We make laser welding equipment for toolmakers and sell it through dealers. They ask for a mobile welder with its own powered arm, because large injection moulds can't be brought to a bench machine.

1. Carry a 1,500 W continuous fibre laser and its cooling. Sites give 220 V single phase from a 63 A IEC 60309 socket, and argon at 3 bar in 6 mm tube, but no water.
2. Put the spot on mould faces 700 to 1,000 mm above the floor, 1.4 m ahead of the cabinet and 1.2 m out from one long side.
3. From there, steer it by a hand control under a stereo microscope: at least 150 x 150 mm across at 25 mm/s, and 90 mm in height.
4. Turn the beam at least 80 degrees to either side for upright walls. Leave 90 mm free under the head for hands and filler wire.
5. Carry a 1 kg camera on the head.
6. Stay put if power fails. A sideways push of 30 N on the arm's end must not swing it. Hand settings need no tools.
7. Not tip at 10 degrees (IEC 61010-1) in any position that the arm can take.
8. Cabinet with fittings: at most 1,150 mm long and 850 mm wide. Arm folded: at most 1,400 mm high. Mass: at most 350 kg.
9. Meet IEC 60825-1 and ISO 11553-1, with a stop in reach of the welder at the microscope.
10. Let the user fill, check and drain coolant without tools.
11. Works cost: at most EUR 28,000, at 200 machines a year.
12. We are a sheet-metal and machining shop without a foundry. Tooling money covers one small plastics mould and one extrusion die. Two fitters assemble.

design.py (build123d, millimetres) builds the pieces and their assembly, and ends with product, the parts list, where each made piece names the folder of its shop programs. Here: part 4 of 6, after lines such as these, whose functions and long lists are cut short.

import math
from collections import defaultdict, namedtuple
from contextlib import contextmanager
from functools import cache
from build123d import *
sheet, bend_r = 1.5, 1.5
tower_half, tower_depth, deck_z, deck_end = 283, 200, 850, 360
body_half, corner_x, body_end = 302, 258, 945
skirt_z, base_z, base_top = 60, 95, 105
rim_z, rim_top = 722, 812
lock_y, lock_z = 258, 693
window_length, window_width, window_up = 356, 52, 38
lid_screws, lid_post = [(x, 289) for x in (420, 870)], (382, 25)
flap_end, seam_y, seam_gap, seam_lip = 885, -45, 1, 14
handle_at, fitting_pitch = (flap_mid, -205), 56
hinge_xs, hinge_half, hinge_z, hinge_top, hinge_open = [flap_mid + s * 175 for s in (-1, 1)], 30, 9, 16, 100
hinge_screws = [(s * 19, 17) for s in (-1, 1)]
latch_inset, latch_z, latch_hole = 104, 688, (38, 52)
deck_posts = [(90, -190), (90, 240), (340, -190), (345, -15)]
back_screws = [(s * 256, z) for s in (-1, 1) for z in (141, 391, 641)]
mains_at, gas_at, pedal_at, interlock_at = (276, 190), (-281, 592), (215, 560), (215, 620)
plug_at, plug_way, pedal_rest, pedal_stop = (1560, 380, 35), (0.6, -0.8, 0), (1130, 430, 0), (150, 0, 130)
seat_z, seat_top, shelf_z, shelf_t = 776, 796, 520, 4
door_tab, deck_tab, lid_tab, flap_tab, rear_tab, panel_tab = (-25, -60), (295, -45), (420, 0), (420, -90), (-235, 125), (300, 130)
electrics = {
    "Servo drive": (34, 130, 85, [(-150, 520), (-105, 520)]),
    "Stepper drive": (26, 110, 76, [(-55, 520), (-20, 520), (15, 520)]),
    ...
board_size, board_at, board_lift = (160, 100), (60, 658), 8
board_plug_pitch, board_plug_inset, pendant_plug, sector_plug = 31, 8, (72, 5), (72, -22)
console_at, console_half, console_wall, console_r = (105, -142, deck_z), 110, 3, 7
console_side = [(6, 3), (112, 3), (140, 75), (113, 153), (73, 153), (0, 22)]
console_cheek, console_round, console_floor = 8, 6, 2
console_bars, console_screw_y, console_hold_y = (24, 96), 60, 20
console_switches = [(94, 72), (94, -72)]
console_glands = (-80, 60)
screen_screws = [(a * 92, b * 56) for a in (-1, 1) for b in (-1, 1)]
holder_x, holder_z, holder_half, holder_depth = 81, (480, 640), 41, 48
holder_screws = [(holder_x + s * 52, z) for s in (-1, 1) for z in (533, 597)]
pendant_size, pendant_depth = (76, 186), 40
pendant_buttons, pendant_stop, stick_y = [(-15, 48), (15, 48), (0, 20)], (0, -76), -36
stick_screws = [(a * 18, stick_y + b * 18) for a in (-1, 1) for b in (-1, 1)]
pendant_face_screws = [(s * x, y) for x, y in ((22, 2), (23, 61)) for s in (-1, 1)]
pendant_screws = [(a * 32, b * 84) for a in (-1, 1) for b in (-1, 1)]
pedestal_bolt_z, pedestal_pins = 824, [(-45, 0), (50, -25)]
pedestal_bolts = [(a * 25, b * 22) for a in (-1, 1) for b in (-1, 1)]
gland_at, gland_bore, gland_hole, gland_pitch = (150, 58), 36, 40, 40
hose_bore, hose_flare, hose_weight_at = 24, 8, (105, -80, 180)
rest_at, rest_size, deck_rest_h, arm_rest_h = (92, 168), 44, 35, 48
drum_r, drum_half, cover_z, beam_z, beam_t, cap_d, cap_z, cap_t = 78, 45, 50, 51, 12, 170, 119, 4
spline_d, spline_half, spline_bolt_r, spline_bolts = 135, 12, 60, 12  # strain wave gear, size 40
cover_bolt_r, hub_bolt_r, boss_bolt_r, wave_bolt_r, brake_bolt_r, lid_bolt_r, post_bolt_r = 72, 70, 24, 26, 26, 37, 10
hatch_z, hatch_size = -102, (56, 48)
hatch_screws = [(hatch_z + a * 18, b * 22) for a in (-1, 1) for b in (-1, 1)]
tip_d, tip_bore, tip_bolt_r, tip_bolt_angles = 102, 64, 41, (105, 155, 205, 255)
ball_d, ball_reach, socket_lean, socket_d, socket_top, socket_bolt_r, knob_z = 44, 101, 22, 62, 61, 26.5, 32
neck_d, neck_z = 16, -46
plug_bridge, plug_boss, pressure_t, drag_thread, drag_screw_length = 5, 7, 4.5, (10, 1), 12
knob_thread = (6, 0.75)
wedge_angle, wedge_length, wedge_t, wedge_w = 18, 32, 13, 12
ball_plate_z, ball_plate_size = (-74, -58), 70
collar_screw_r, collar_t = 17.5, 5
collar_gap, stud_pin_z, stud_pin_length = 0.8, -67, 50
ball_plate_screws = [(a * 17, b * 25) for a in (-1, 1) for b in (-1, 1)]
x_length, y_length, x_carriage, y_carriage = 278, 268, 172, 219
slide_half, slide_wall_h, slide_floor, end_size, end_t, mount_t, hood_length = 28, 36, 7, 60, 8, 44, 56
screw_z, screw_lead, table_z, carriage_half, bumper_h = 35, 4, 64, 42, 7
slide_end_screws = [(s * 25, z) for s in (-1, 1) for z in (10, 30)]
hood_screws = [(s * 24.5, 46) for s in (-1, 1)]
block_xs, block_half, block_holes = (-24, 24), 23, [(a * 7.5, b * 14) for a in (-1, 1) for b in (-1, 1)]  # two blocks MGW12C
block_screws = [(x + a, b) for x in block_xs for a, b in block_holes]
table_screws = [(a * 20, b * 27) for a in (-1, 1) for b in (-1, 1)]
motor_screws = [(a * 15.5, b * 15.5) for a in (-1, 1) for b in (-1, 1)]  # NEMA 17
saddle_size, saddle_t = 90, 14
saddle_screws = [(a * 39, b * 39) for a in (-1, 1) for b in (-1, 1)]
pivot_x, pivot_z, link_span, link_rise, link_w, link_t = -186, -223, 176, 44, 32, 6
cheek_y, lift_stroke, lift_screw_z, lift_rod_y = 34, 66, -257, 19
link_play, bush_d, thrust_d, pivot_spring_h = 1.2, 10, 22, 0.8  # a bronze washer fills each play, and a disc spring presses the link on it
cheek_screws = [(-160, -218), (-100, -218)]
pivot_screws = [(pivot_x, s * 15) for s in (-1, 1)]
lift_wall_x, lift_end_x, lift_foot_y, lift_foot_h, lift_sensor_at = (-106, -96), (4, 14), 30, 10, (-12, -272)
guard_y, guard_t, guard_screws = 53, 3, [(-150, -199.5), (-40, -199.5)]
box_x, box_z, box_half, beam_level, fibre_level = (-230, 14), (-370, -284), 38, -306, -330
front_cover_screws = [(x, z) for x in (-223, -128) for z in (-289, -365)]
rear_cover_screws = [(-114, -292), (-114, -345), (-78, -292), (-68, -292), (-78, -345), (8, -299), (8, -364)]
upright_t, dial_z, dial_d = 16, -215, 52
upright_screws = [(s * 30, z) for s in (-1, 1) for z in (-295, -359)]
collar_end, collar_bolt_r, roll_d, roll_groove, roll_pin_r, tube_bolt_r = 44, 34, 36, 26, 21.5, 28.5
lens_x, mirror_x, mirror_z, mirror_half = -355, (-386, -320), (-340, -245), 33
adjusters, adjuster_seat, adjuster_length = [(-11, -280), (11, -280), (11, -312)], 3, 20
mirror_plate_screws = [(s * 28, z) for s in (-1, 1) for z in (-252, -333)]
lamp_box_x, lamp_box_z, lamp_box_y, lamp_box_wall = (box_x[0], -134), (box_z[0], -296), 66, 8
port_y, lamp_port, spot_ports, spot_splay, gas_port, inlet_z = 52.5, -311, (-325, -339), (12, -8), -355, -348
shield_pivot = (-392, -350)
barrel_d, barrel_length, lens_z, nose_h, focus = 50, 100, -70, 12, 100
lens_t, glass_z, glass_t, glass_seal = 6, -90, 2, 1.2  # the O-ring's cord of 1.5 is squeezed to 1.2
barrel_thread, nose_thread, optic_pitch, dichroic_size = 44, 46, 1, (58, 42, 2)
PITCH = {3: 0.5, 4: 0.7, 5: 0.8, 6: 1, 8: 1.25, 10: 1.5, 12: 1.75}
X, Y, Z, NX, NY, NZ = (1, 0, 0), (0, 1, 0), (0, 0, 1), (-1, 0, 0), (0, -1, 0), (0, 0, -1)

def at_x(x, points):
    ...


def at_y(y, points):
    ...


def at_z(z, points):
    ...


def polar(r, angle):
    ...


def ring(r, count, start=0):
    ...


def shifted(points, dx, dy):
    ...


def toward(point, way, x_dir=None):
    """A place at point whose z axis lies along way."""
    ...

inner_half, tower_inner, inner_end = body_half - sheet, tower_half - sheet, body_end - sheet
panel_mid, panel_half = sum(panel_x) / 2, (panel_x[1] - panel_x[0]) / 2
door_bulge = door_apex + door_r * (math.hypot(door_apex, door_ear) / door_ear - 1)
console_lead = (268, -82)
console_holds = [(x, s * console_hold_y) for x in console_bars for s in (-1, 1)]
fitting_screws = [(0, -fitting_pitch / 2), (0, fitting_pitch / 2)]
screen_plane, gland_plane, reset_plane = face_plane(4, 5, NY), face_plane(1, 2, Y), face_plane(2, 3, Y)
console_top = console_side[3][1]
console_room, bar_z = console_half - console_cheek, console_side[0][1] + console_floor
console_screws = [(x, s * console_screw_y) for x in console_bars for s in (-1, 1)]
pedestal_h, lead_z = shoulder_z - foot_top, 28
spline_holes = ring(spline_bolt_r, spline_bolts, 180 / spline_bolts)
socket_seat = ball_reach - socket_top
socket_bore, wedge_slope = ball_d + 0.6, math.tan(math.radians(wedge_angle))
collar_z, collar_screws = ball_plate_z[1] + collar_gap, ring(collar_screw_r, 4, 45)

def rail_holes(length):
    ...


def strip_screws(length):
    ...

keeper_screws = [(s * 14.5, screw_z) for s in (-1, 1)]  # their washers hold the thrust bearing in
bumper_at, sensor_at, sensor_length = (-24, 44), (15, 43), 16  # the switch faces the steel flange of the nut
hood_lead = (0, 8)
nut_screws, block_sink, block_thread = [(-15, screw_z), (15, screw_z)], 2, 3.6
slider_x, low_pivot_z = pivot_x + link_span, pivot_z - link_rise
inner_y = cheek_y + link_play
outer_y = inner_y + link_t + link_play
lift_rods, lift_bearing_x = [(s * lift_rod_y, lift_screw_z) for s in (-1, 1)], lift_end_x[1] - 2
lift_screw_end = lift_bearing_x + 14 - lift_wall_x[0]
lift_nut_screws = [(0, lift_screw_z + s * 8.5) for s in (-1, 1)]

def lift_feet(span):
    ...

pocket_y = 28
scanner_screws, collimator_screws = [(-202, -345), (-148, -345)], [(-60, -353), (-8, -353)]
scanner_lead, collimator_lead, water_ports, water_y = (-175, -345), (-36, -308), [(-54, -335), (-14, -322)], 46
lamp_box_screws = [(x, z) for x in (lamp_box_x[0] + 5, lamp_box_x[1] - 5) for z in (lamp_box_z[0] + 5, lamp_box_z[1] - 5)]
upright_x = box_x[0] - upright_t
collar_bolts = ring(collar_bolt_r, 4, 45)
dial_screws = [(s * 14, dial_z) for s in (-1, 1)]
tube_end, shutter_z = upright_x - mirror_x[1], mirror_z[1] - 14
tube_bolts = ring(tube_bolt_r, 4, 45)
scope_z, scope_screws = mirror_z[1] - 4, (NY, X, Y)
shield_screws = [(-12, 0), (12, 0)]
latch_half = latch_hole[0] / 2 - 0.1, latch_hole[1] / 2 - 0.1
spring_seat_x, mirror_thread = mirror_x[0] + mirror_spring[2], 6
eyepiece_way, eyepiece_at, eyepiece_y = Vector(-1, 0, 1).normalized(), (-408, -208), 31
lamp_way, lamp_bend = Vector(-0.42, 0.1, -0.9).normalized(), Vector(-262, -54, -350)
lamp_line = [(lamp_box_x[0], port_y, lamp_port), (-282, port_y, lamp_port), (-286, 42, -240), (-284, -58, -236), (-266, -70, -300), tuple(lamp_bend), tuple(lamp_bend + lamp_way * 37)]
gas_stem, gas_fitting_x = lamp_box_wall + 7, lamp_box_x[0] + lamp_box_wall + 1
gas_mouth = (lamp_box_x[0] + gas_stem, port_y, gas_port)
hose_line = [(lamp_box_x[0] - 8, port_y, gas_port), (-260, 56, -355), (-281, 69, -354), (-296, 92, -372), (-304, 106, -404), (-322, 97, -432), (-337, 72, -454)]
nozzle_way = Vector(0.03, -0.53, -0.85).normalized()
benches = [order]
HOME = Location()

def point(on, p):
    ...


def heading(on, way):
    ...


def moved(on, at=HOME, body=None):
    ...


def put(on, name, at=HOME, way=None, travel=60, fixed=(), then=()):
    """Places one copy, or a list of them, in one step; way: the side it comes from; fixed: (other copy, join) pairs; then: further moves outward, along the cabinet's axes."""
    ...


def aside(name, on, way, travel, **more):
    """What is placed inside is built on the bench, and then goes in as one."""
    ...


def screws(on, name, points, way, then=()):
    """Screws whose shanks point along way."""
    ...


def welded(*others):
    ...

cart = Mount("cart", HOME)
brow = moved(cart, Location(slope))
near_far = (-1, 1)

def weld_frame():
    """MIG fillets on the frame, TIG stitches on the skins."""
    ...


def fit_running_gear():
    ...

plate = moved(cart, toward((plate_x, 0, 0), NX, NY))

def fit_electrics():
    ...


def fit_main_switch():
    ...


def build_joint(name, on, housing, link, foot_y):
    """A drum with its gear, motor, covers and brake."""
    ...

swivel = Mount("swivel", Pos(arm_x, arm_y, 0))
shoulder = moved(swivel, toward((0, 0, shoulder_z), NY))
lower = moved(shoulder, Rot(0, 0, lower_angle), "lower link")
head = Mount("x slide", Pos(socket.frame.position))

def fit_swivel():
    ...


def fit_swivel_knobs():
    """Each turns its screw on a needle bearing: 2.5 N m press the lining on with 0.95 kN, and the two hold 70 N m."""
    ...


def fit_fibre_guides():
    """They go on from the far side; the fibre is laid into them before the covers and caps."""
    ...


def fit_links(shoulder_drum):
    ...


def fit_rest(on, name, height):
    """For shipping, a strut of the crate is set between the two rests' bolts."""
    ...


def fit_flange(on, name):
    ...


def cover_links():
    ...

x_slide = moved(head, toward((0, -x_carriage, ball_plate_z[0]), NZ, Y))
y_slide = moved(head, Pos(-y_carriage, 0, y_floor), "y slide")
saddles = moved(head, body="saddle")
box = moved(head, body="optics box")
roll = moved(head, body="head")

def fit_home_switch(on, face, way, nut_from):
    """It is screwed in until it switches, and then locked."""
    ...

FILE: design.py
def build_slide(letter, on, length, carriage_x):
    rider, rotor = moved(on, Pos(carriage_x, 0, 0), "saddle"), moved(on, body=f"{letter.lower()} screw")
    put(on, f"{letter} slide body")
    put(on, f"{letter} slide rail", HOME, Z, 50)
    screws(on, "Cap screw M4x10", at_z(11, rail_holes(length)), NZ)
    put(rider, "Slide block", [Pos(x, 0, 0) for x in block_xs], X, length - carriage_x + 60)
    put(rider, "Carriage", HOME, Z, 40)
    screws(rider, "Cap screw M3x30", at_z(50 - block_sink, block_screws), NZ)
    spindle = put(rotor, f"{letter} ball screw", toward((0, 0, screw_z), X), NX, length + 40)
    put(rider, f"{letter} ball nut", Pos(-carriage_half, 0, 0), "with")
    screws(rider, "Cap screw M3x8", at_x(-carriage_half - 2, nut_screws), X)
    motor_end, motor = moved(on, Pos(length, 0, 0)), toward((length + mount_t, 0, screw_z), NX)
    with aside(f"{letter} motor end", on, X, 40):
        mount = put(motor_end, "Motor mount")
        put(on, "Thrust bearing outer", toward((length, 0, screw_z), X), NX, 20, [(mount, "press")])
        put(rotor, "Thrust bearing inner", toward((length, 0, screw_z), X), "with", fixed=[(spindle, "press")])
        put(motor_end, "Washer M4", [toward(q, NX) for q in at_x(0, keeper_screws)], NX, 10)
        screws(motor_end, "Button screw M4x6", at_x(-0.8, keeper_screws), X)
        coupling = put(rotor, "Coupling", toward((length + 18, 0, screw_z), X), X, 40, [(spindle, "clamp")])
        put(on, "Slide motor", motor, X, 30)
        put(rotor, "Slide motor shaft", motor, "with", fixed=[(coupling, "clamp")])
        screws(motor_end, "Cap screw M3x30", at_x(18.5, shifted(motor_screws, 0, screw_z)), X)
        put(motor_end, "Slide bumper", toward((0, *bumper_at), X), NX, 10, [(mount, "glue")])
    screws(motor_end, "Cap screw M3x30", at_x(mount_t - 21.5, slide_end_screws), NX)
    put(motor_end, "Motor hood", Pos(mount_t, 0, 0), X, 60)
    with aside(f"{letter} hood plate", on, X, 20):
        lid = put(motor_end, "Hood plate", Pos(mount_t + hood_length, 0, 0))
        put(motor_end, "Hood grommet", toward((mount_t + hood_length, *hood_lead), X), X, 10, [(lid, "snap")])
    screws(motor_end, "Cap screw M3x65", at_x(mount_t + hood_length + 3, hood_screws), NX)
    with aside(f"{letter} free end", on, NX, 20):
        end = put(on, "Slide end")
        put(on, "Tail spring", toward((-6, 0, screw_z), X), X, 10)
        put(on, "Tail bearing outer", toward((-5, 0, screw_z), X), X, 10)
        put(rotor, "Tail bearing inner", toward((-5, 0, screw_z), X), "with", fixed=[(spindle, "press")])
        put(on, "Slide bumper", toward((0, *bumper_at), NX), X, 10, [(end, "glue")])
        fit_home_switch(on, (0.5, *sensor_at), NX, end_t + 0.5)
    screws(on, "Cap screw M3x12", at_x(3 - end_t, slide_end_screws), X)
    put(on, f"{letter} slide strip", HOME, Z, 20)
    screws(on, "Button screw M3x6", at_z(end_size + 2, strip_screws(length)), NZ)
    table = moved(rider, Pos(0, 0, table_z))
    put(table, "Upper saddle" if letter == "X" else "Lower saddle", HOME, Z, 20)
    screws(table, "Cap screw M4x16", at_z(saddle_t - 5, table_screws), NZ)


def build_optics():
    put(box, "Optics box")
    for name, bolts in (("Scanner", scanner_screws), ("Collimator", collimator_screws)):
        put(box, name, HOME, NY, 80)
        screws(box, "Button screw M4x16", at_y(box_half, bolts), NY)
    put(box, "Water elbow", [toward(q, Y) for q in at_y(pocket_y, water_ports)], Y, 20)
    for name, bolts in (("Front box cover", front_cover_screws), ("Rear box cover", rear_cover_screws)):
        put(box, name, HOME, NY, 20)
        screws(box, "Flat screw M3x8", at_y(-box_half - 3, bolts), Y)
    put(box, "Fibre socket", toward((box_x[1], 0, fibre_level), X), X, 20)
    with aside("upright", box, NX, 20):
        put(box, "Upright")
        put(box, "Dial", toward((upright_x, 0, dial_z), NX, Z), NX, 20)
        screws(box, "Cap screw M3x16", at_x(box_x[0] - 4, dial_screws), NX)
    screws(box, "Cap screw M4x16", at_x(upright_x + 7, upright_screws), X)
    collar = moved(box, toward((upright_x, 0, beam_level), NX, Z))
    put(collar, "Roll collar", HOME, Z, 20)
    screws(collar, "Cap screw M4x16", at_z(8, collar_bolts), NZ)
    fit_lamps()
    with aside("welding head", head, NX, 50):
        case = put(roll, "Mirror block")
        tube_on = moved(collar, body="head")
        with aside("beam tube", head, X, 20):
            pipe = put(tube_on, "Beam tube")
            put(tube_on, "Roll stop pin", Pos(-roll_pin_r, 0, collar_end - 3), NZ, 45, [(pipe, "press")])
        screws(tube_on, "Cap screw M3x12", at_z(tube_end - 6, tube_bolts), Z)
        with aside("mirror", head, NX, 60):
            put(roll, "Mirror plate")
            put(roll, "Mirror spring", [toward(q, X) for q in at_x(mirror_x[0], adjusters)], X, 15)
            put(roll, "Mirror mount", HOME, X, 30)
            put(roll, "Dichroic glass", HOME, "with")
            put(roll, "Adjuster seat", [toward(q, NX) for q in at_x(mirror_x[0] - 4, adjusters)], NX, 10)
            put(roll, "Mirror adjuster", [toward(q, NX) for q in at_x(mirror_x[0] - 4 - adjuster_seat, adjusters)], NX, 25)
        screws(roll, "Flat screw M3x8", at_x(mirror_x[0] - 4, mirror_plate_screws), X)
        barrel = moved(roll, Pos(lens_x, 0, mirror_z[0]))
        with aside("lens", head, NZ, 20):
            put(barrel, "Lens barrel")
            put(barrel, "Focus lens", Pos(0, 0, lens_z - lens_t), NZ, 40)
            put(barrel, "Lens spacer", Pos(0, 0, glass_z + glass_t), NZ, 30)
            with aside("cover glass", head, NZ, 20):
                put(barrel, "Nose ring", Pos(0, 0, -barrel_length))
                put(barrel, "Glass seal", Pos(0, 0, glass_z - glass_seal / 2), Z, 10)
                put(barrel, "Cover glass", Pos(0, 0, glass_z), Z, 10)
        put(roll, "Viewing shutter", Pos(lens_x, 0, shutter_z), Z, 20)
        put(roll, "Microscope", HOME, Z, 20)
        for s in near_far:
            eye = toward((eyepiece_at[0], s * eyepiece_y, eyepiece_at[1]), eyepiece_way)
            put(roll, "Eyepiece", eye, "with")
            put(roll, "Eyepiece ring", eye, "with")
        for way in scope_screws:
            put(roll, "Set screw M4x8", toward(Vector(lens_x, 0, scope_z) + Vector(way) * 31.5, way), way, 15)
        flap = moved(head, Pos(shield_pivot[0], 0, shield_pivot[1]), "shield")
        put(flap, "Shield bar", HOME, NX, 20)
        for s in near_far:
            put(flap, "Shield knob", toward((0, s * mirror_half, 0), (0, s, 0)), (0, s, 0), 18)
        put(flap, "Shield", HOME, NX, 20)
        screws(flap, "Button screw M3x10", at_x(-8, shield_screws), X)
    put(collar, "Roll screw", toward((16, 0, roll_groove), X), X, 16)
    put(collar, "Set screw M5x10", toward((-26.5, 0, roll_groove), NX), NX, 16)  # stands in the groove, and keeps the head on when the thumb screw is slack


def fit_lamps():
    with aside("lamp box", head, Y, 20):
        put(box, "Lamp box")
        put(box, "Gland M20", toward((lamp_box_x[1], port_y, inlet_z), X), X, 12)
        with aside("gas hose", head, NX, 60):
            hose = put(box, "Gas hose")
            put(box, "Gas nozzle", toward(Vector(hose_line[-1]) + nozzle_way * 8, nozzle_way), tuple(nozzle_way), 15, [(hose, "press")])
            put(box, "Nozzle tip", toward(Vector(hose_line[-1]) + nozzle_way * 48, nozzle_way), tuple(nozzle_way), 15)
        put(box, "Gas fitting", toward((gas_fitting_x, port_y, gas_port), X), X, 10, then=[(0, -40, 0)])
    screws(box, "Cap screw M3x30", at_y(lamp_box_y - 3, lamp_box_screws), NY)
    for z, splay in reversed(list(zip(spot_ports, spot_splay))):
        put(box, "Spot light", Pos(lamp_box_x[0], port_y, z) * Rot(splay, 0, 0), NX, 60)
    put(box, "Lamp neck", HOME, NX, 60)
    put(box, "Lamp head", toward(lamp_line[-1], lamp_way), "with")


middle_pivot = (pivot_x + link_span / 2, pivot_z - link_rise / 2)


def lift_link_at(side, y, first_low):
    return toward((middle_pivot[0], side * (y + link_t / 2), middle_pivot[1]), Y if first_low else NY)


def bush_link(on, link, side, y, pivots):
    """A set screw bears on the first bush."""
    out, (x, z) = (0, side, 0), pivots[0]
    put(on, "Link bush", [toward(q, out) for q in at_y(side * (y + link_t), pivots)], out, 10, [(link, "press")])
    screws(on, "Set screw M3x10", [(x - bush_d / 2 - 10, side * (y + link_t / 2), z)], X)


def fit_pivot(on, name, side, seat, face, pivot):
    """Its shoulder seats at y = seat, and its disc spring presses the link's inner face on the greased thrust washer with 220 N."""
    out, (x, z) = (0, side, 0), pivot
    put(on, "Pivot spring", toward((x, side * face, z), out), out, 10)
    put(on, name, toward((x, side * seat, z), out), out, 25)


def build_lift():
    slider, rotor = moved(head, Pos(slider_x, 0, 0), "lift slider"), moved(head, body="lift screw")
    put(box, "Lift pivot", HOME, Z, 20)
    screws(box, "Cap screw M4x25", at_z(low_pivot_z + 1, pivot_screws), NZ)
    motor = toward((lift_wall_x[0], 0, lift_screw_z), X)
    with aside("lift drive", head, Z, 20):
        put(box, "Lift wall")
        put(box, "Lift motor", motor, NX, 130)
        put(rotor, "Lift screw", motor, "with")
        put(slider, "Lift nut", toward((-12, 0, lift_screw_z), X, Z), "with")
        screws(box, "Cap screw M3x10", at_x(lift_wall_x[1] - 4, shifted(motor_screws, 0, lift_screw_z)), NX)
        put(box, "Lift rod", [toward(q, X) for q in at_x(lift_wall_x[1] - 5, lift_rods)], X, 30)
        put(slider, "Lift slider", HOME, X, 60)  # rods and screw are greased
        screws(slider, "Cap screw M3x25", at_x(9.5, lift_nut_screws), NX)
        put(box, "Lift end", HOME, X, 30)
        fit_home_switch(box, (lift_end_x[0] - 1, *lift_sensor_at), X, lift_end_x[1] - lift_end_x[0] + 1)
        thrust = toward((lift_bearing_x, 0, lift_screw_z), X)
        put(box, "Lift bearing seat", thrust, X, 20)
        put(rotor, "Lift bearing ring", thrust, "with")
        put(rotor, "Lock nut M6", thrust * Pos(0, 0, 5), X, 15)  # drawn up until the motor's bearings carry no thrust
    screws(box, "Cap screw M3x16", at_z(box_z[1] + lift_foot_h, lift_feet(lift_wall_x) + lift_feet(lift_end_x)), NZ)
    inner, outer, stage, runner = (moved(head, body=name) for name in ("inner links", "outer links", "y slide", "lift slider"))
    low_pivot, pivots, between = (pivot_x, low_pivot_z), [(pivot_x, pivot_z), middle_pivot, (slider_x, low_pivot_z)], inner_y + link_t
    with aside("inner links", head, Z, 60):
        tie = put(inner, "Link tie")
        links = [put(inner, "Inner lift link", lift_link_at(s, inner_y, True), (0, s, 0), 20, welded(tie)) for s in near_far]
        for s, link in zip(near_far, links):
            bush_link(inner, link, s, inner_y, [low_pivot])
    for s in near_far:
        put(box, "Thrust washer", toward((pivot_x, s * cheek_y, low_pivot_z), (0, s, 0)), Z, 35)
        fit_pivot(box, "Short pivot screw", s, cheek_y, between, low_pivot)
    with aside("y slide", head, Z, 40):
        build_slide("Y", y_slide, y_length, y_carriage)
        for s in near_far:
            put(stage, "Lift cheek", Pos(0, s * (slide_half + cheek_y) / 2, 0), (0, s, 0), 20)
            screws(stage, "Flat screw M4x12", at_y(s * cheek_y, cheek_screws), (0, -s, 0))
    for s, link in zip(near_far, links):
        out = (0, s, 0)
        put(inner, "Thrust washer", toward((slider_x, s * cheek_y, pivot_z), out), X, 35)
        put(inner, "Dowel 8x12", toward((slider_x, s * between, pivot_z), (0, -s, 0)), out, 15, [(link, "press")])
        put(stage, "Pivot spacer", toward((pivot_x, s * cheek_y, pivot_z), out), out, 15)
        for on, (x, z) in zip((inner, runner), pivots[1:]):
            put(on, "Thrust washer", toward((x, s * between, z), out), out, 10)
        with aside(f"outer link {'near' if s < 0 else 'far'}", head, out, 20):
            bush_link(outer, put(outer, "Outer lift link", lift_link_at(s, outer_y, False)), s, outer_y, pivots)
        fit_pivot(stage, "Long pivot screw", s, cheek_y, outer_y + link_t, pivots[0])
        for on, pivot in zip((inner, runner), pivots[1:]):
            fit_pivot(on, "Short pivot screw", s, between, outer_y + link_t, pivot)
    put(stage, "Guard spacer", [toward(q, Y) for q in at_y(slide_half, guard_screws)], Y, 30)
    put(stage, "Lift guard", HOME, Y, 20)
    screws(stage, "Button screw M4x35", at_y(guard_y + guard_t, guard_screws), NY)


def build_head():
    put(head, "Stud collar", HOME, NZ, 40)
    with aside("head", head, NZ, 40):
        build_optics()
        build_lift()
        with aside("x slide", head, Z, 30):
            build_slide("X", x_slide, x_length, x_carriage)
        screws(saddles, "Cap screw M4x25", at_z(ball_plate_z[0] - table_z, saddle_screws), NZ)
        carrier = put(head, "Ball plate", HOME, Z, 20)
        screws(head, "Cap screw M5x16", at_z(ball_plate_z[1] - 6, ball_plate_screws), NZ)
    for x, y in collar_screws:
        screws(head, "Cap screw M5x16", [(x, y, collar_z + collar_t)], NZ, [(6 * x, 6 * y, 0)])
    put(head, "Stud pin", toward((-stud_pin_length / 2, 0, stud_pin_z), X), NX, 70, [(carrier, "press"), ("Ball stud-1", "press")])


console = moved(cart, Pos(*console_at))
reset = moved(console, Location(reset_plane))
pedal = moved(cart, Pos(*pedal_rest))
holder = moved(cart, Pos(holder_x, -tower_half, 0))
pendant = moved(holder, toward((0, -sheet - 4.1, holder_z[0] + sheet + pendant_size[1] / 2), NY))

def fit_controls():
    put(console, "Console spacer", [Pos(*q, 0) for q in console_holds], Z, 10)
    with aside("console", cart, Z, 60):
        hood = put(console, "Console hood")
        cheeks = [put(console, name, HOME, (0, s, 0), 20, welded(hood)) for s, name in zip(near_far, ("Near console cheek", "Far console cheek"))]
        put(console, "Console bar", [Pos(x, 0, bar_z) for x in console_bars], NZ, 20, welded(*cheeks))
        screen = moved(console, Location(screen_plane))
        put(screen, "Screen", HOME, Z, 30)
        put(screen, "Screen glass", HOME, "with")
        for row, inward in ((-1, 25), (1, 5)):
            screws(screen, "Cap screw M3x6", at_z(-console_wall, [q for q in screen_screws if q[1] * row > 0]), Z, [(inward, 0, -5), (0, 0, -150)])
        for name, at in zip(("Stop button", "Key switch"), console_switches):
            put(console, name, Pos(*at, console_top), Z, 35)
            put(console, "Switch nut", Pos(*at, console_top - console_wall - 4), NZ, 25, then=[(-20, 0, -60), (0, 0, -80)])
        put(reset, "Push button", HOME, Z, 30)
        put(reset, "Switch nut", Pos(0, 0, -console_wall - 4), NZ, 22, then=[(-30, 0, -50), (0, 0, -90)])
        with aside("console base", cart, NZ, 90):
            floor, back = put(console, "Console base"), moved(console, Location(gland_plane))
            put(back, "Gland M16", [Pos(y, 10, 0) for y in console_glands], Z, 15)
            put(back, "Gland nut M16", [Pos(y, 10, -console_floor - 4) for y in console_glands], NZ, 10)
        screws(console, "Button screw M4x10", at_z(console_side[0][1], console_screws), Z)
        put(console, "Console foot", [Pos(x, s * 85, console_side[0][1]) for x in console_bars for s in near_far], NZ, 10, [(floor, "glue")])
    screws(console, "Button screw M4x16", at_z(-sheet, console_holds), Z, [(0, 0, -130), (0, 30, 0), (-280, 0, 0)])
    cradle = put(holder, "Pendant holder", HOME, NY, 20)
    screws(cart, "Tapping screw 4.2x9.5", at_y(-tower_half - sheet, holder_screws), Y)
    with aside("pendant", cart, Z, 47, path=[[0, 0, 47], [0, -70, 0]]):
        put(pendant, "Pendant case", fixed=[(cradle, "rests")])
        put(pendant, "Push button", [Pos(*q, pendant_depth) for q in pendant_buttons], Z, 30)
        put(pendant, "Stop button", Pos(*pendant_stop, pendant_depth), Z, 35)
        put(pendant, "Joystick", Pos(0, stick_y, pendant_depth), Z, 35)
        screws(pendant, "Button screw M3x8", at_z(pendant_depth + 3, stick_screws), NZ)
        screws(pendant, "Button screw M3x6", at_z(pendant_depth, pendant_face_screws), NZ)
        put(pendant, "Gland M16", toward((0, pendant_size[1] / 2, 18), Y), Y, 15)
        put(pendant, "Pendant lid", HOME, NZ, 10)
        screws(pendant, "Flat screw M3x8", at_z(-2.5, pendant_screws), Z)


latches = {f"{side} {end} latch": moved(cart, toward((panel_mid + a * (panel_half - latch_inset), s * body_half, latch_z), (0, s, 0), (-s, 0, 0)))
           for s, side in zip(near_far, ("near", "far")) for a, end in zip(near_far, ("front", "rear"))}


def close_cabinet():
    for name, lock_nut, (y, z) in (("Gland M32", "Gland nut M32", mains_at), ("Gas inlet", "Gland nut M20", gas_at)):
        put(cart, name, toward((body_end, y, z), X), X, 20)
        put(cart, lock_nut, toward((inner_end, y, z), NX), NX, 15, then=[(0, -y / 4, 0), (80, 0, 0)])
    put(cart, "Mains plug", toward(plug_at, -Vector(plug_way)), Z, 50)
    with aside("pedal", cart, Z, 50):
        put(pedal, "Foot pedal")
        put(pedal, "Stop button", Pos(*pedal_stop), Z, 35)
        put(pedal, "Switch nut", Pos(*pedal_stop) * Pos(0, 0, -7), NZ, 45, then=[(80, 0, 0)])
    with aside("lid", cart, Z, 70):
        lid = put(cart, "Lid")
        put(cart, "Earth tab", toward((*lid_tab, deck_z - sheet), NZ), NZ, 15, welded(lid))
        put(cart, "Deck post", Pos(*lid_post, seat_top), NZ, 20, welded(lid))
    screws(cart, "Tapping screw 4.2x9.5", at_z(rim_top + sheet, lid_screws), NZ)
    screws(cart, "Cap screw M6x30", [(*lid_post, seat_z)], Z, [(0, 0, -70), (0, -400, 0)])
    flap = moved(cart, body="flap")
    with aside("flap", cart, Z, 30):
        put(flap, "Earth tab", toward((*flap_tab, deck_z - sheet), NZ), NZ, 15, welded(put(flap, "Flap")))
        put(flap, "Lid handle", Pos(*handle_at, deck_z), Z, 20)
        screws(flap, "Tapping screw 4.2x9.5", [(handle_at[0] + b, handle_at[1] + a, deck_z + 2) for a, b in fitting_screws], NZ)
        for x in hinge_xs:
            put(flap, "Flap leaf", Pos(x, seam_y, deck_z) * Rot(0, 0, 180), Z, 20)
            put(cart, "Hinge leaf", Pos(x, seam_y, deck_z), "with")
        screws(flap, "Tapping screw 4.2x9.5", [(x + a, seam_y - b, deck_z + 2) for x in hinge_xs for a, b in hinge_screws], NZ)
    screws(cart, "Tapping screw 4.2x9.5", [(x + a, seam_y + b, deck_z + 2) for x in hinge_xs for a, b in hinge_screws], NZ)
    for s, side, magnet in zip(near_far, ("near", "far"), ("Panel magnet-1", "Panel magnet-2")):
        face = moved(cart, Pos(panel_mid, s * body_half, 0) * Rot(0, 0, 90 + 90 * s))
        with aside(f"{side} panel", cart, Z, 12, turn={"at": point(face, (0, 3, base_top)), "axis": heading(face, X), "angle": 8}):
            panel = put(face, "Vent panel", fixed=[("Base plate-1", "rests"), (magnet, "magnet")])
            put(cart, "Earth tab", toward((panel_tab[0], s * inner_half, panel_tab[1]), (0, -s, 0)), (0, -s, 0), 15, welded(panel))
        for name, latch in latches.items():
            if name.startswith(side):
                put(latch, "Panel latch", HOME, (0, -0.93, 0.35), 45, [(panel, "snap")])
                benches[-1][-1]["turn"] = {"at": point(latch, (0, latch_half[1] + 3, 0)), "axis": heading(latch, NX), "angle": 35}
                put(moved(latch, body=name), "Latch slider", HOME, "with")
    with aside("rear panel", cart, X, 60):
        panel = put(cart, "Rear panel")
        put(cart, "Earth tab", toward((body_end, *rear_tab), NX), NX, 15, welded(panel))
        put(cart, "Air duct", HOME, NX, 20, [(panel, "glue")])
        put(cart, "Rear socket", [toward(q, X) for q in at_x(body_end + sheet, [pedal_at, interlock_at])], X, 20)
        put(cart, "Switch nut", [toward(q, NX) for q in at_x(body_end, [pedal_at, interlock_at])], NX, 15)
    screws(cart, "Tapping screw 4.2x9.5", at_x(body_end + sheet, back_screws), NX)
    with aside("door", cart, Z, 12, turn={"at": [round(door_bulge) + 2, 0, base_top + 1], "axis": list(NY), "angle": 8}):
        foot = put(cart, "Door foot", HOME, X, 60, welded(put(cart, "Door")))
        put(cart, "Earth tab", Pos(*door_tab, base_top + 1 + sheet), Z, 15, welded(foot))
    put(cart, "Door lock", [toward((0, s * lock_y, lock_z), NX) for s in near_far], NX, 35)


def build():
    weld_frame()
    fit_running_gear()
    fit_swivel()
    fit_main_switch()
    with aside("deck", cart, Z, 130):
        deck = put(cart, "Deck")
        put(cart, "Brow", HOME, NZ, 60, welded(deck))
        put(cart, "Deck post", [Pos(*q, seat_top) for q in deck_posts], NZ, 60, welded(deck))
        put(cart, "Earth tab", toward((*deck_tab, deck_z - sheet), NZ), NZ, 15, welded(deck))
        put(cart, "Deck grommet", Pos(*console_lead, deck_z - sheet), Z, 10, [(deck, "snap")])
        window = put(brow, "Window", Pos(0, window_up, sheet), Z, 10, [(deck, "glue")])
        put(brow, "Emission lamp", Pos(0, window_up, sheet + 3), Z, 10, [(window, "glue")])
    for x, y in deck_posts:
        screws(cart, "Cap screw M6x30", [(x, y, seat_z)], Z, [(0, 0, -50), (0, -y / 2, 0), (-x - 80, 0, 0)])
    fit_swivel_knobs()
    fit_flange(moved(cart, Pos(*gland_at, deck_z)), "Hose guide")
    fit_rest(moved(cart, Pos(*rest_at, deck_z)), "Deck rest", deck_rest_h)
    with aside("shoulder", swivel, Z, 80):
        shoulder_drum = build_joint("shoulder", shoulder, "Shoulder housing", lower, -pedestal_h)
        hatch = moved(shoulder, toward((-drum_r, hatch_z, 0), NX, Y))
        put(hatch, "Hatch", HOME, Z, 20)
        screws(hatch, "Button screw M3x6", at_z(2, shifted(hatch_screws, -hatch_z, 0)), NZ)
    screws(swivel, "Cap screw M10x45", at_z(pedestal_bolt_z, pedestal_bolts), Z, [(0, 0, -110), (0, -80, 0), (-380, 0, 0)])
    fit_electrics()
    put(cart, "Hose weight", toward(hose_weight_at, Y), NX, 200)
    fit_links(shoulder_drum)
    fit_fibre_guides()
    cover_links()
    build_head()
    fit_controls()
    close_cabinet()


# ---------------------------------------------------------------- materials and bought parts
S235, DC01, C45, AL, AL_SHEET, AL_PROFILE = "mild steel S235", "steel DC01", "steel C45", "aluminium 6061-T6", "aluminium 5052-H32", "aluminium 6063-T6"
WHITE, ORANGE, BLACK, BRIGHT, DARK = "#e6e6e8 paint", "#d8500f paint", "#1c1c1e anodised", "aluminium", "blackened steel"


def thread(d, start, end, male=False, pitch=None):
    return {"male": male, "d": d, "pitch": pitch or PITCH[d], "from": list(start), "to": list(end)}


def taps(d, points, way, depth):
    return [thread(d, q, Vector(q) + Vector(way) * depth) for q in points]


def unit(name, finish, grams, threads=None, **more):
    return {"bought": name, "finish": finish, "grams": grams, **({"threads": threads} if threads else {}), **more}


def stem(d, length, pitch=None):
    return [thread(d, (0, 0, 0), (0, 0, -length), True, pitch)]


MADE = {
    (S235, WHITE): ["Base plate", "Front bar", "Ballast bar", "Wheel axle", "Front post", "Middle post", "Near rear post", "Far rear post", "Top rail", "Rear rail", "Eye boss", "Seat plate", "Shelf", "Deck post"],
    (DC01, WHITE): ["Near tower side", "Far tower side", "Deck", "Brow", "Door", "Door foot", "Wheel guard", "Wheel wall", "Front corner", "Near rear corner", "Far rear corner", "Sill", "Panel stop", "Lid", "Flap",
                    "Vent panel", "Rear panel", "Pendant holder"],
    (DC01, ORANGE): ["Rim", "Top frame"],
    (S235, "zinc steel"): ["Electrical plate"],
    ("stainless steel 304", "stainless steel"): ["Hub shim"],
    ("FR4", "green plastic"): ["Main board"],
    ("acrylic", "#0a0a0c plastic"): ["Window"],
    ("acrylic", "#39414f plastic"): ["Shield"],
    ("ABS", "#e6e6e8 plastic"): ["Tip dome"],
    ("PA12", "black plastic"): ["Fibre riser", "Shoulder saddle", "Shoulder ramp", "Elbow saddle", "Elbow ramp"],
    (AL, BRIGHT): ["Swivel foot", "Deck rest", "Arm rest", "Shoulder housing", "Elbow housing", "Gear cover", "Motor cover", "Lower beam", "Upper beam", "Link spacer", "Tip drum"],
    (AL, BLACK): ["Pendant case", "Pendant lid", "Idle hub", "Encoder cover", "Cap post", "Ball plate", "Slide end", "Motor mount", "Hood plate", "Carriage", "Upper saddle", "Lower saddle", "X slide strip", "Y slide strip",
                  "Lift pivot", "Lift wall", "Lift end", "Lift guard", "Optics box", "Lamp box", "Front box cover", "Rear box cover", "Upright", "Roll collar", "Beam tube", "Mirror block", "Mirror plate", "Shield bar", "Lens barrel", "Lens spacer", "Nose ring"],
    (AL_PROFILE, BLACK): ["X slide body", "Y slide body", "Motor hood"],
    (AL_SHEET, WHITE): ["Near lower side", "Far lower side", "Near upper side", "Far upper side", "Lower front cover", "Lower back cover", "Upper top cover", "Upper bottom cover", "Link end"],
    (AL_SHEET, ORANGE): ["Joint cap", "Console hood", "Near console cheek", "Far console cheek", "Console base"],
    (AL_PROFILE, ORANGE): ["Console bar"],
    (AL_SHEET, BRIGHT): ["Hatch"],
    (C45, DARK): ["Swivel shoe", "Stop post", "Stop finger", "Rotor shaft", "Output shaft", "Drive hub", "Ball socket", "Ball wedge", "Ball plug", "Pressure disc", "Outer lift link", "Lift cheek"],
    ("structural steel S355", DARK): ["Inner lift link", "Link tie"],
    ("alloy steel 42CrMo4", DARK): ["Ball stud", "Ball knob"],
    ("spring steel", "steel"): ["Mirror spring"],
    ("stainless steel 303", "stainless steel"): ["Swivel knob", "Stud collar", "Nozzle tip"],
    ("phosphor bronze", "bronze"): ["Ball piston", "Pivot spacer", "Thrust washer", "Lift slider"],
    ("brass C360", "brass"): ["Gas nozzle"],
}
PLANNED = {
    "Deck rest": taps(8, [(0, 0, deck_rest_h)], NZ, 22),
    "Arm rest": taps(8, [(0, 0, arm_rest_h)], NZ, 22),
    "Ball stud": [thread(neck_d, (0, 0, neck_z), (0, 0, ball_plate_z[0] + 1.2), True, 1.5)],
    "Stud collar": [thread(neck_d, (0, 0, neck_z), (0, 0, collar_z), pitch=1.5)],
    "Tip drum": [thread(drag_thread[0], (0, socket_seat, 0), (0, tip_bore / 2, 0), pitch=drag_thread[1])],
    "Ball plate": [thread(neck_d, (0, 0, ball_plate_z[1]), (0, 0, ball_plate_z[0]), pitch=1.5)],
    "Ball knob": [thread(knob_thread[0], (0, 0, 33), (0, 0, wedge_length / 2 + 2.5), True, knob_thread[1])],
    "Ball socket": [thread(knob_thread[0], (socket_d / 2, 0, knob_z), (socket_bore / 2, 0, knob_z), pitch=knob_thread[1])],
    "Gas nozzle": [thread(8, (0, 0, 50), (0, 0, 40), pitch=1)],
    "Nozzle tip": [thread(8, (0, 0, 8), (0, 0, 1), True, 1)],
    "Mirror block": [thread(barrel_thread, (lens_x, 0, mirror_z[0]), (lens_x, 0, mirror_z[0] + 8), pitch=optic_pitch)],
    "Lens barrel": [thread(barrel_thread, (0, 0, 2), (0, 0, 8), True, optic_pitch), thread(nose_thread, (0, 0, -barrel_length), (0, 0, 10 - barrel_length), pitch=optic_pitch),
                    thread(barrel_thread, (0, 0, 13 - barrel_length), (0, 0, lens_z - 5), pitch=optic_pitch)],
    "Lens spacer": [thread(barrel_thread, (0, 0, 3), (0, 0, lens_z - lens_t - glass_z - glass_t), True, optic_pitch)],
    "Nose ring": [thread(nose_thread, (0, 0, 2), (0, 0, 9.5), True, optic_pitch)],
}
GEAR, MOTOR, BRAKE = "strain wave reducer, component set size 40, 160:1", "frameless torque motor 104 x 39, 48 V, 4.6 N m, 9 A, 24 A peak", "permanent-magnet power-off brake 62 x 38, 24 V 12 W, 4.5 N m"
STEPPER, LIFT = "stepper motor NEMA 17, 1.7 A, 0.45 N m, with power-off brake 24 V 0.25 N m", "stepper motor NEMA 17 x 60, 2 A, 0.7 N m, with Tr8x1 lead screw and nut"
RING, RACE, THRUST = "crossed roller bearing RU148G, 90 x 210 x 25, sealed", "deep groove ball bearing 6916 C2, 80 x 110 x 16", "thrust ball bearing F6-14M, 6 x 14 x 5"
SCOPE, BOLT = "stereo microscope head 10x", "safety solenoid bolt 24 V 8 W, sprung out, with two positively opening bolt contacts"
CASTER, LATCH = "swivel castor 75 with side brake, 150 kg", "flush snap-in slide latch 38 x 52 with detent"
SWITCH, SCREEN, LAMP = "rotary operator 22 with padlock ring and detent", "touch screen 7 inch 24 V 5 W", "gooseneck lamp LED 24 V 3 W"
HINGE, DICHROIC = "torque hinge 60 x 50, 1.5 N m, with a stop at 100 degrees", "dichroic mirror 58 x 42, 45 deg 1080 nm, in its tilt seat"
BOUGHT = {
    "Wheel": unit("wheel 200 x 48, grey rubber on aluminium, roller bearing 20", "#55575c rubber", 1900),
    "Caster plate": unit(CASTER, "zinc steel", 200),
    "Caster fork": unit(CASTER, "zinc steel", 250),
    "Caster wheel": unit(CASTER, "black rubber", 180),
    "Axle washer": unit("washer DIN 9021 8.4 x 24", "zinc steel", 6),
    "Eye bolt": unit("eye bolt DIN 580 M12", "stainless steel", 180, stem(12, 20.5)),
    "Door lock": unit("keyed compression lock 19 with M6 spindle", "chrome", 50, [thread(6, (0, 0, -19), (0, 0, -30), True)]),
    "Panel latch": unit(LATCH, "#8a8a88 plastic", 16, material="PA6"),
    "Latch slider": unit(LATCH, "#8a8a88 plastic", 9, material="PA6"),
    "Lid handle": unit("folding handle 84", "black plastic", 70),
    "Hinge leaf": unit(HINGE, "black plastic", 35),
    "Flap leaf": unit(HINGE, "black plastic", 25),
    "Conduit flange": unit("conduit flange 36, PA6", "black plastic", 25),
    "Hose guide": unit("flanged hose guide 24 with flared mouth, acetal", "black plastic", 45, material="acetal (POM)"),
    "Hose weight": unit("split clip-on hose weight 50 x 50 for a hose of 21", "zinc steel", 580),
    "Fibre clip": unit("cushioned P-clip 7, for M4", "black plastic", 2, material="PA6"),
    "Chiller": unit("rack water chiller 220 V 1800 W, two circuits, 20 L, with pump, fans, flow and level switches, level glass and drain tap", "#d9d9d2 paint", 52000),
    "Air duct": unit("self-adhesive foam strip 24 x 48, in four lengths", "black foam", 55, material="foam"),
    "Emission lamp": unit("LED strip 300 x 10, red, 24 V 3 W", "white plastic", 12),
    "Foot pedal": unit("hooded foot switch 24 V, two contacts, with a pod for a stop button and 5 m of lead", "#26282c paint", 900),
    "Laser source": unit("fibre laser source 1500 W 1080 nm, water-cooled, 220 V 5000 W, 10 m armoured fibre 7 (least radius 50 at rest, 100 moved), red pilot", "#2b3f6b paint", 38000),
    "Servo drive": unit("servo drive 48 V, 15 A, 30 A peak, with safe torque off, brake output and a 24 V input for logic, encoder and brake", "#26282c plastic", 450),
    "Stepper drive": unit("stepper drive 24 V 2.2 A with brake output", "#26282c plastic", 220),
    "Galvo drive": unit("two-axis galvanometer drive 24 V 2 A, differential inputs +-5 V", "aluminium", 300),
    "Safety relay": unit("two-channel safety relay 24 V with monitored reset and feedback loop", "yellow plastic", 250),
    "Drive supply": unit("power supply 220 V to 48 V 10 A", "aluminium", 1100),
    "Shunt regulator": unit("shunt regulator for a 48 V bus, clamps at 52 V, with its resistor, 50 W, 300 W peak", "aluminium", 300),
    "Logic supply": unit("power supply 220 V to 24 V 10 A", "aluminium", 750),
    "Reach monitor": unit("safety controller 24 V with two inputs for safe SSI encoders and two safe outputs", "yellow plastic", 350),
    "Contactor": unit("contactor 2-pole 63 A with mirror contact, coil 24 V", "#c9c9c4 plastic", 520),
    "Breaker": unit("circuit breaker 2-pole C50", "white plastic", 240),
    "Laser breaker": unit("circuit breaker 2-pole C32", "white plastic", 240),
    "Drive breaker": unit("circuit breaker 1P+N C6", "white plastic", 120),
    "Branch breaker": unit("circuit breaker 1P+N C16", "white plastic", 120),
    "Mains filter": unit("mains filter 250 V 63 A", "zinc steel", 650),
    "Terminal block": unit("terminal block 76 A with earth terminal", "grey plastic", 120),
    "Arm terminals": unit("two-tier terminal strip, 44 poles at 3.5, 24 V 8 A", "grey plastic", 140),
    "Mains plug": unit("mains plug IEC 60309 2P+E, 250 V 63 A", "#2a56b0 plastic", 560),
    "Gas valve": unit("solenoid valve 2/2 for argon, 24 V 4 W", "brass", 220),
    "Main switch": unit(SWITCH, "yellow plastic", 50, stem(22, 12, 1)),
    "Main switch knob": unit(SWITCH, "red plastic", 30),
    "Main switch block": unit("main switch 2-pole 250 V 63 A", "black plastic", 140, [thread(22, (0, 0, -sheet), (0, 0, -sheet - 14), pitch=1)]),
    "Screen": unit(SCREEN, "black plastic", 480, taps(3, at_z(0, screen_screws), Z, 5.2)),
    "Screen glass": unit(SCREEN, "#6b7494 plastic", 40),
    "Stop button": unit("emergency stop button 16, two NC contacts", "red plastic", 30, stem(16, 14, 1)),
    "Key switch": unit("key switch 16 with key", "#303034 plastic", 40, stem(16, 14, 1)),
    "Push button": unit("push button 16, 24 V", "stainless steel", 18, stem(16, 14, 1)),
    "Joystick": unit("three-axis Hall joystick 5 V, with terminals for three buttons", "black rubber", 150),
    "Switch nut": unit("ring nut M16x1", "brass", 4, [thread(16, (0, 0, 0), (0, 0, 4), pitch=1)]),
    "Gland M16": {"bought": "GLAND M16", "finish": "black plastic"},
    "Gland nut M16": unit("gland nut M16x1.5", "black plastic", 2, [thread(16, (0, 0, 0), (0, 0, 4), pitch=1.5)]),
    "Gland M20": unit("cable gland M20", "black plastic", 12, stem(20, 8, 1.5)),
    "Gland nut M20": unit("gland nut M20x1.5", "black plastic", 3, [thread(20, (0, 0, 0), (0, 0, 5), pitch=1.5)]),
    "Gland M32": unit("cable gland M32 for cords of 15 to 21", "black plastic", 35, stem(32, 8, 1.5)),
    "Gland nut M32": unit("gland nut M32x1.5", "black plastic", 6, [thread(32, (0, 0, 0), (0, 0, 6), pitch=1.5)]),
    "Gas inlet": unit("bulkhead push-fit 6, M20x1.5", "brass", 38, stem(20, 12, 1.5)),
    "Rear socket": unit("panel socket GX16, 8 pins", "chrome", 15, stem(16, 12, 1)),
    "Console foot": {"bought": "FOOT 12x3", "finish": "black rubber"},
    "Deck grommet": unit("rubber grommet 12 x 16 x 1.5", "black rubber", 1, material="rubber EPDM"),
    "Plate grommet": unit("rubber grommet 50 x 56 x 4", "black rubber", 6, material="rubber EPDM"),
    "Hood grommet": unit("rubber grommet 5 x 8 x 3", "black rubber", 0.3, material="rubber EPDM"),
    "Clinch nut M6": {"bought": "CLINCH M6"},
    "Standoff M3x12": {"bought": "STANDOFF M3x12"},
    "Rivet nut": unit("blind rivet nut M6, flat head, knurled, for a 9 hole", "zinc steel", 4.5, taps(6, [(0, 0, -8)], NZ, 8)),
    "Earth tab": unit("weld-on earth tab 6.3", "steel", 0.8, material=DC01),
    "Nut M12": {"bought": "ISO4032 M12"},
    "Lock nut M5": {"bought": "ISO4035 M5x0.5"},
    "Lock nut M6": {"bought": "ISO7040 M6"},
    "Stop pin": unit("hardened dowel pin ISO 8734 6 x 24", "steel", 5.3, material="bearing steel 100Cr6"),
    "Roll stop pin": unit("hardened dowel pin ISO 8734 4 x 12", "steel", 1.2, material="bearing steel 100Cr6"),
    "Stud pin": unit("hardened dowel pin ISO 8734 6 x 50", "steel", 11, material="bearing steel 100Cr6"),
    "Guard spacer": unit("spacer sleeve 4.3 x 8 x 25, aluminium", BLACK, 2.4),
    "Console spacer": unit("spacer washer 4.3 x 10 x 3", "zinc steel", 1.5),
    "Panel magnet": {"bought": "MAGNET 10x3"},
    "Nut M8": {"bought": "ISO4032 M8"},
    "Rest bolt": {"bought": "ISO4017 M8x30"},
    "Swivel outer ring": unit(RING, "steel", 2900),
    "Swivel inner ring": unit(RING, "steel", 2000),
    "Sector lock": unit(BOLT, "zinc steel", 380),
    "Sector bolt": unit(BOLT, "stainless steel", 50),
    "Shoe lining": unit("brake lining 25 x 11 x 2, moulded", "#4a4038 plastic", 1, material="phenolic laminate"),
    "Needle bearing": unit("needle thrust bearing AXK 0821 between two washers AS 0821", "steel", 7),
    "Motor socket": unit("motor socket M16x1.5 with its plug, 4 poles, 30 A", "chrome", 25, stem(16, 10, 1.5)),
    "Circular spline": unit(GEAR, "steel", 1000, taps(6, at_z(spline_half, spline_holes), NZ, 2 * spline_half)),
    "Flexspline": unit(GEAR, "steel", 400, taps(10, at_z(-42, ring(boss_bolt_r, 8)), Z, 12)),
    "Wave generator": unit(GEAR, "steel", 600, taps(4, at_z(10, ring(wave_bolt_r, 4, 45)), NZ, 12)),
    "Joint stator": unit(MOTOR, "copper", 900),
    "Joint rotor": unit(MOTOR, "steel", 400),
    "Joint brake": unit(BRAKE, DARK, 650),
    "Brake hub": unit(BRAKE, "steel", 25),
    "Joint encoder": unit("multi-turn magnetic encoder board 17 bit, two independent SSI channels, 5 V", "green plastic", 6),
    "Encoder magnet": {"bought": "MAGNET 6x3"},
    "Joint bearing inner": unit(RACE, "steel", 200),
    "Joint bearing outer": unit(RACE, "steel", 180),
    "Drag spring": unit("disc spring DIN 2093 A 40, 40 x 20.4 x 2.25, 3.15 high when free", DARK, 16, material="spring steel"),
    "Drag screw": unit("set screw ISO 4026 M10x1 x 12 with locking patch", DARK, 6, stem(drag_thread[0], drag_screw_length, drag_thread[1])),
    "Joint seal": unit("radial lip seal 115 x 125 x 7", "black rubber", 20, material="rubber NBR"),
    "Inner seal": unit("radial lip seal 85 x 95 x 5", "black rubber", 11, material="rubber NBR"),
    "Pilot bearing outer": {"bought": "BEARING 6802"},
    "Pilot bearing inner": {"bought": "BEARING 6802"},
    "Rotor bearing outer": {"bought": "BEARING 6804"},
    "Rotor bearing inner": {"bought": "BEARING 6804"},
    "Tail bearing outer": {"bought": "BEARING 688"},
    "Tail bearing inner": {"bought": "BEARING 688"},
    "Tail spring": unit("wave spring washer 12 x 15.8 for bearing 688, 1.6 high when free", "steel", 0.2, material="spring steel"),
    "Lift bearing seat": unit(THRUST, "steel", 1.6),
    "Lift bearing ring": unit(THRUST, "steel", 1.9),
    "Link bush": unit("wrapped plain bearing 8 x 10 x 6, steel with PTFE lining", "steel", 1.2),
    "Pivot spring": unit("disc spring 18 x 8.2 x 0.5, 1.1 high when free", DARK, 0.8, material="spring steel"),
    "Washer M4": {"bought": "ISO7089 M4"},
    "Thrust bearing outer": unit("paired angular contact bearing 708 DB, 8 x 22 x 14", "steel", 16),
    "Thrust bearing inner": unit("paired angular contact bearing 708 DB, 8 x 22 x 14", "steel", 8),
    "X slide rail": unit("profile rail MGW12 x 274", "steel", 400),
    "Y slide rail": unit("profile rail MGW12 x 264", "steel", 390),
    "Slide block": unit("guide block MGW12C, preloaded Z1, with wipers", "steel", 71, taps(3, at_z(21, block_holes), NZ, block_thread)),
    "X ball screw": unit("ball screw 12 x 4 x 310 with nut", "steel", 240),
    "X ball nut": unit("ball screw 12 x 4 x 310 with nut", "steel", 80),
    "Y ball screw": unit("ball screw 12 x 4 x 300 with nut", "steel", 235),
    "Y ball nut": unit("ball screw 12 x 4 x 300 with nut", "steel", 80),
    "Coupling": unit("clamp coupling 19 x 26 with collar, bores 8 and 5", "aluminium", 14),
    "Slide motor": unit(STEPPER, DARK, 390, taps(3, at_z(0, motor_screws), NZ, 5)),
    "Slide motor shaft": unit(STEPPER, "steel", 7),
    "Slide bumper": {"bought": "FOOT 8x7", "finish": "black rubber"},
    "Home switch": unit("inductive switch M5x0.5 x 16, range 2.5, 24 V", "stainless steel", 2, [thread(5, (0, 0, sensor_length), (0, 0, 0), True, 0.5)]),
    "Lift motor": unit(LIFT, DARK, 450, taps(3, at_z(0, motor_screws), NZ, 5)),
    "Lift screw": unit(LIFT, "steel", 50, [thread(6, (0, 0, lift_screw_end - 11), (0, 0, lift_screw_end), True)]),
    "Lift nut": unit(LIFT, "brass", 14, taps(3, [(s * 8.5, 0, 0) for s in near_far], NZ, 3.5)),
    "Lift rod": unit("ground shaft 8 g6 x 110, hardened", "steel", 43),
    "Short pivot screw": unit("low-head shoulder screw 8 x 8, M6 with locking patch", "stainless steel", 6, stem(6, 5.8)),
    "Long pivot screw": unit("low-head shoulder screw 8 x 15.2, M6 with locking patch", "stainless steel", 8, stem(6, 5.8)),
    "Scanner": unit("galvanometer scanner, two mirrors, 12 aperture, 24 V", "aluminium", 220, taps(4, at_y(pocket_y, scanner_screws), NY, 8)),
    "Collimator": unit("collimator with stepper-driven spot adjuster, water-cooled, 24 V", DARK, 350, taps(4, at_y(pocket_y, collimator_screws), NY, 8) + taps(5, at_y(pocket_y, water_ports), NY, 6)),
    "Water elbow": unit("long push-in swivel elbow 6, M5", "nickel brass", 9, stem(5, 4)),
    "Gas fitting": unit("push-in fitting 6, female M8, with thread seal", "brass", 11, taps(8, [(0, 0, 0)], Z, 7)),
    "Fibre socket": unit("QBH fibre plug in its bayonet socket, water-cooled", "stainless steel", 280, stem(24, 10, 1.5)),
    "Dial": unit("round knob screen 2 inch, 24 V", "#15161a plastic", 60, taps(3, [(0, y, 0) for y, _ in dial_screws], Z, 6)),
    "Mirror mount": unit(DICHROIC, DARK, 70, [thread(4, q, Vector(q) + Vector(X) * mirror_thread, pitch=0.5) for q in at_x(spring_seat_x, adjusters)]),
    "Dichroic glass": unit(DICHROIC, "clear", 11, material="glass"),
    "Mirror adjuster": unit("knurled adjusting screw M4x0.5 x 20", "stainless steel", 10, stem(4, adjuster_length, 0.5)),
    "Adjuster seat": unit("spacer washer 4.2 x 10 x 3", "brass", 1.6),
    "Shield knob": unit("thumb screw M4x14", "stainless steel", 8, stem(4, 14)),
    "Roll screw": unit("thumb screw M5x16", DARK, 12, [thread(5, (0, 0, 16), (0, 0, 0), True)]),
    "Focus lens": unit("focus lens 42, f 140, fused silica", "clear", 18, material="glass"),
    "Cover glass": unit("protective window 40 x 2, fused silica", "clear", 6, material="glass"),
    "Glass seal": {"bought": "ORING 37x1.5", "finish": "black rubber", "material": "rubber FKM"},
    "Viewing shutter": unit("LCD viewing shutter 44 with IR filter, 24 V", "#20302a plastic", 18),
    "Microscope": unit(SCOPE, "#dcdcda paint", 750),
    "Eyepiece": unit(SCOPE, "black plastic", 90),
    "Eyepiece ring": unit(SCOPE, "#dcdcda paint", 15),
    "Lamp neck": unit(LAMP, "chrome", 85, [thread(6, lamp_line[0], Vector(lamp_line[0]) + Vector(X) * lamp_box_wall, True)]),
    "Lamp head": unit(LAMP, "aluminium", 70),
    "Spot light": unit("gooseneck spot LED 24 V 1 W", "chrome", 45, [thread(5, (0, 0, 0), (lamp_box_wall, 0, 0), True)]),
    "Gas hose": unit("jointed gas hose 1/4 inch with M8 bulkhead stem", "#1f2fa8 plastic", 42, [thread(8, (lamp_box_x[0], port_y, gas_port), gas_mouth, True)], material="acetal (POM)"),
    "Junction box": unit("terminal box, two rows of 22 poles at 3.5, 24 V 8 A", "grey plastic", 110),
    "Toothed washer": unit("toothed lock washer DIN 6798 A6.4", "zinc steel", 0.4),
    "Earth lug": unit("ring cable lug M6, 10 mm2", "copper", 0.7),
}
# Screws are class 10.9 with zinc flake; all those of the arm and the head are set in medium thread locker.
STANDARDS = {"Cap screw": "ISO4762", "Button screw": "ISO7380", "Flat screw": "ISO10642", "Set screw": "ISO4026", "Tapping screw": "TAPPING", "Dowel": "ISO2338"}


def piece(name):
    kind, _, size = name.rpartition(" ")
    if name in BOUGHT:
        return BOUGHT[name]
    if kind in STANDARDS:
        return {"bought": f"{STANDARDS[kind]} {size}", "finish": "zinc steel"}
    material, finish = next(key for key, names in MADE.items() if name in names)
    return {"folder": name.lower().replace(" ", "_"), "material": material, "finish": finish, **({"threads": PLANNED[name]} if name in PLANNED else {})}


# ---------------------------------------------------------------- cables and tubes
Stop = namedtuple("Stop", "body at way")
CABLE, TUBE = "black rubber", "#1c6fd0 plastic"


def stops(on, *points):
    """Points of a route, each (x, y, z) or ((x, y, z), direction)."""
    pairs = [p if len(p) == 2 else (p, None) for p in points]
    return [Stop(on.body, Vector(point(on, at)), way and Vector(heading(on, way))) for at, way in pairs]


def aimed(route):
    """Where a point has no direction, the cable runs on smoothly."""
    legs = [(b.at - a.at).normalized() for a, b in zip(route, route[1:])]
    return [s._replace(way=s.way or sum(legs[max(k - 1, 0):k + 1], Vector()).normalized()) for k, s in enumerate(route)]


def beside(route, r, angle):
    """The way of one line in a bundle that isn't twisted."""
    (a, b), u, line = polar(r, angle), Vector(Y).cross(route[0].way).normalized(), []
    for before, s in zip(route[:1] + route, route):
        u -= (before.way + s.way) * (u.dot(s.way) / (1 + before.way.dot(s.way)))
        line.append(s._replace(at=s.at + u * a + s.way.cross(u) * b))
    return line


def arc(on, plane, r, start, end, closing=0, rise=0, step=30):
    """Points of a route on a circle about plane's z axis; with closing or rise, on a spiral."""
    count, turn = math.ceil(abs(end - start) / step), math.radians(end - start)
    spots = [(r - closing * k / count, start + (end - start) * k / count, rise * k / count) for k in range(count + 1)]
    return stops(moved(on, Location(plane)), *(((*polar(radius, a), z), (*Vector(-closing, radius * turn, rise).rotate(Axis.Z, a),)) for radius, a, z in spots))


def cable(d, *parts, finish=CABLE):
    return {"d": d, "finish": finish, "through": [[s.body, [round(v, 2) for v in s.at], [round(v, 4) for v in s.way]] for s in aimed([s for part in parts for s in part])]}


wiring_z = 122


def terminal(name, column, row, copy=0):
    """A lead rising from a unit of the electrical plate; column -1, 0 or 1, row 1 at its top and -1 at its bottom."""
    w, h, d, spots = electrics[name]
    x, y = spots[copy][0] + column * w / 3.5, spots[copy][1] + row * (h / 2 - 8)
    return stops(plate, ((x, y, d - 10), Z), ((x, y, wiring_z), Z))


def board_lead(x, y):
    at = (board_at[0] + x, board_at[1] + y)
    return stops(plate, ((*at, board_lift + 1.6), Z), ((*at, wiring_z), Z))


def board_plug(column, row, aside=0):
    return board_lead(column * board_plug_pitch + aside, row * (board_size[1] / 2 - board_plug_inset))


def back(route):
    return [s._replace(way=s.way and -s.way) for s in reversed(route)]


def wire(d, a, b, finish=CABLE):
    """An arch over the plate from one terminal to another."""
    span = b[-1].at - a[-1].at
    return cable(d, a, [Stop("cart", a[-1].at + span / 2 + a[-1].way * min(0.45 * span.length, 45), span.normalized())], back(b), finish=finish)
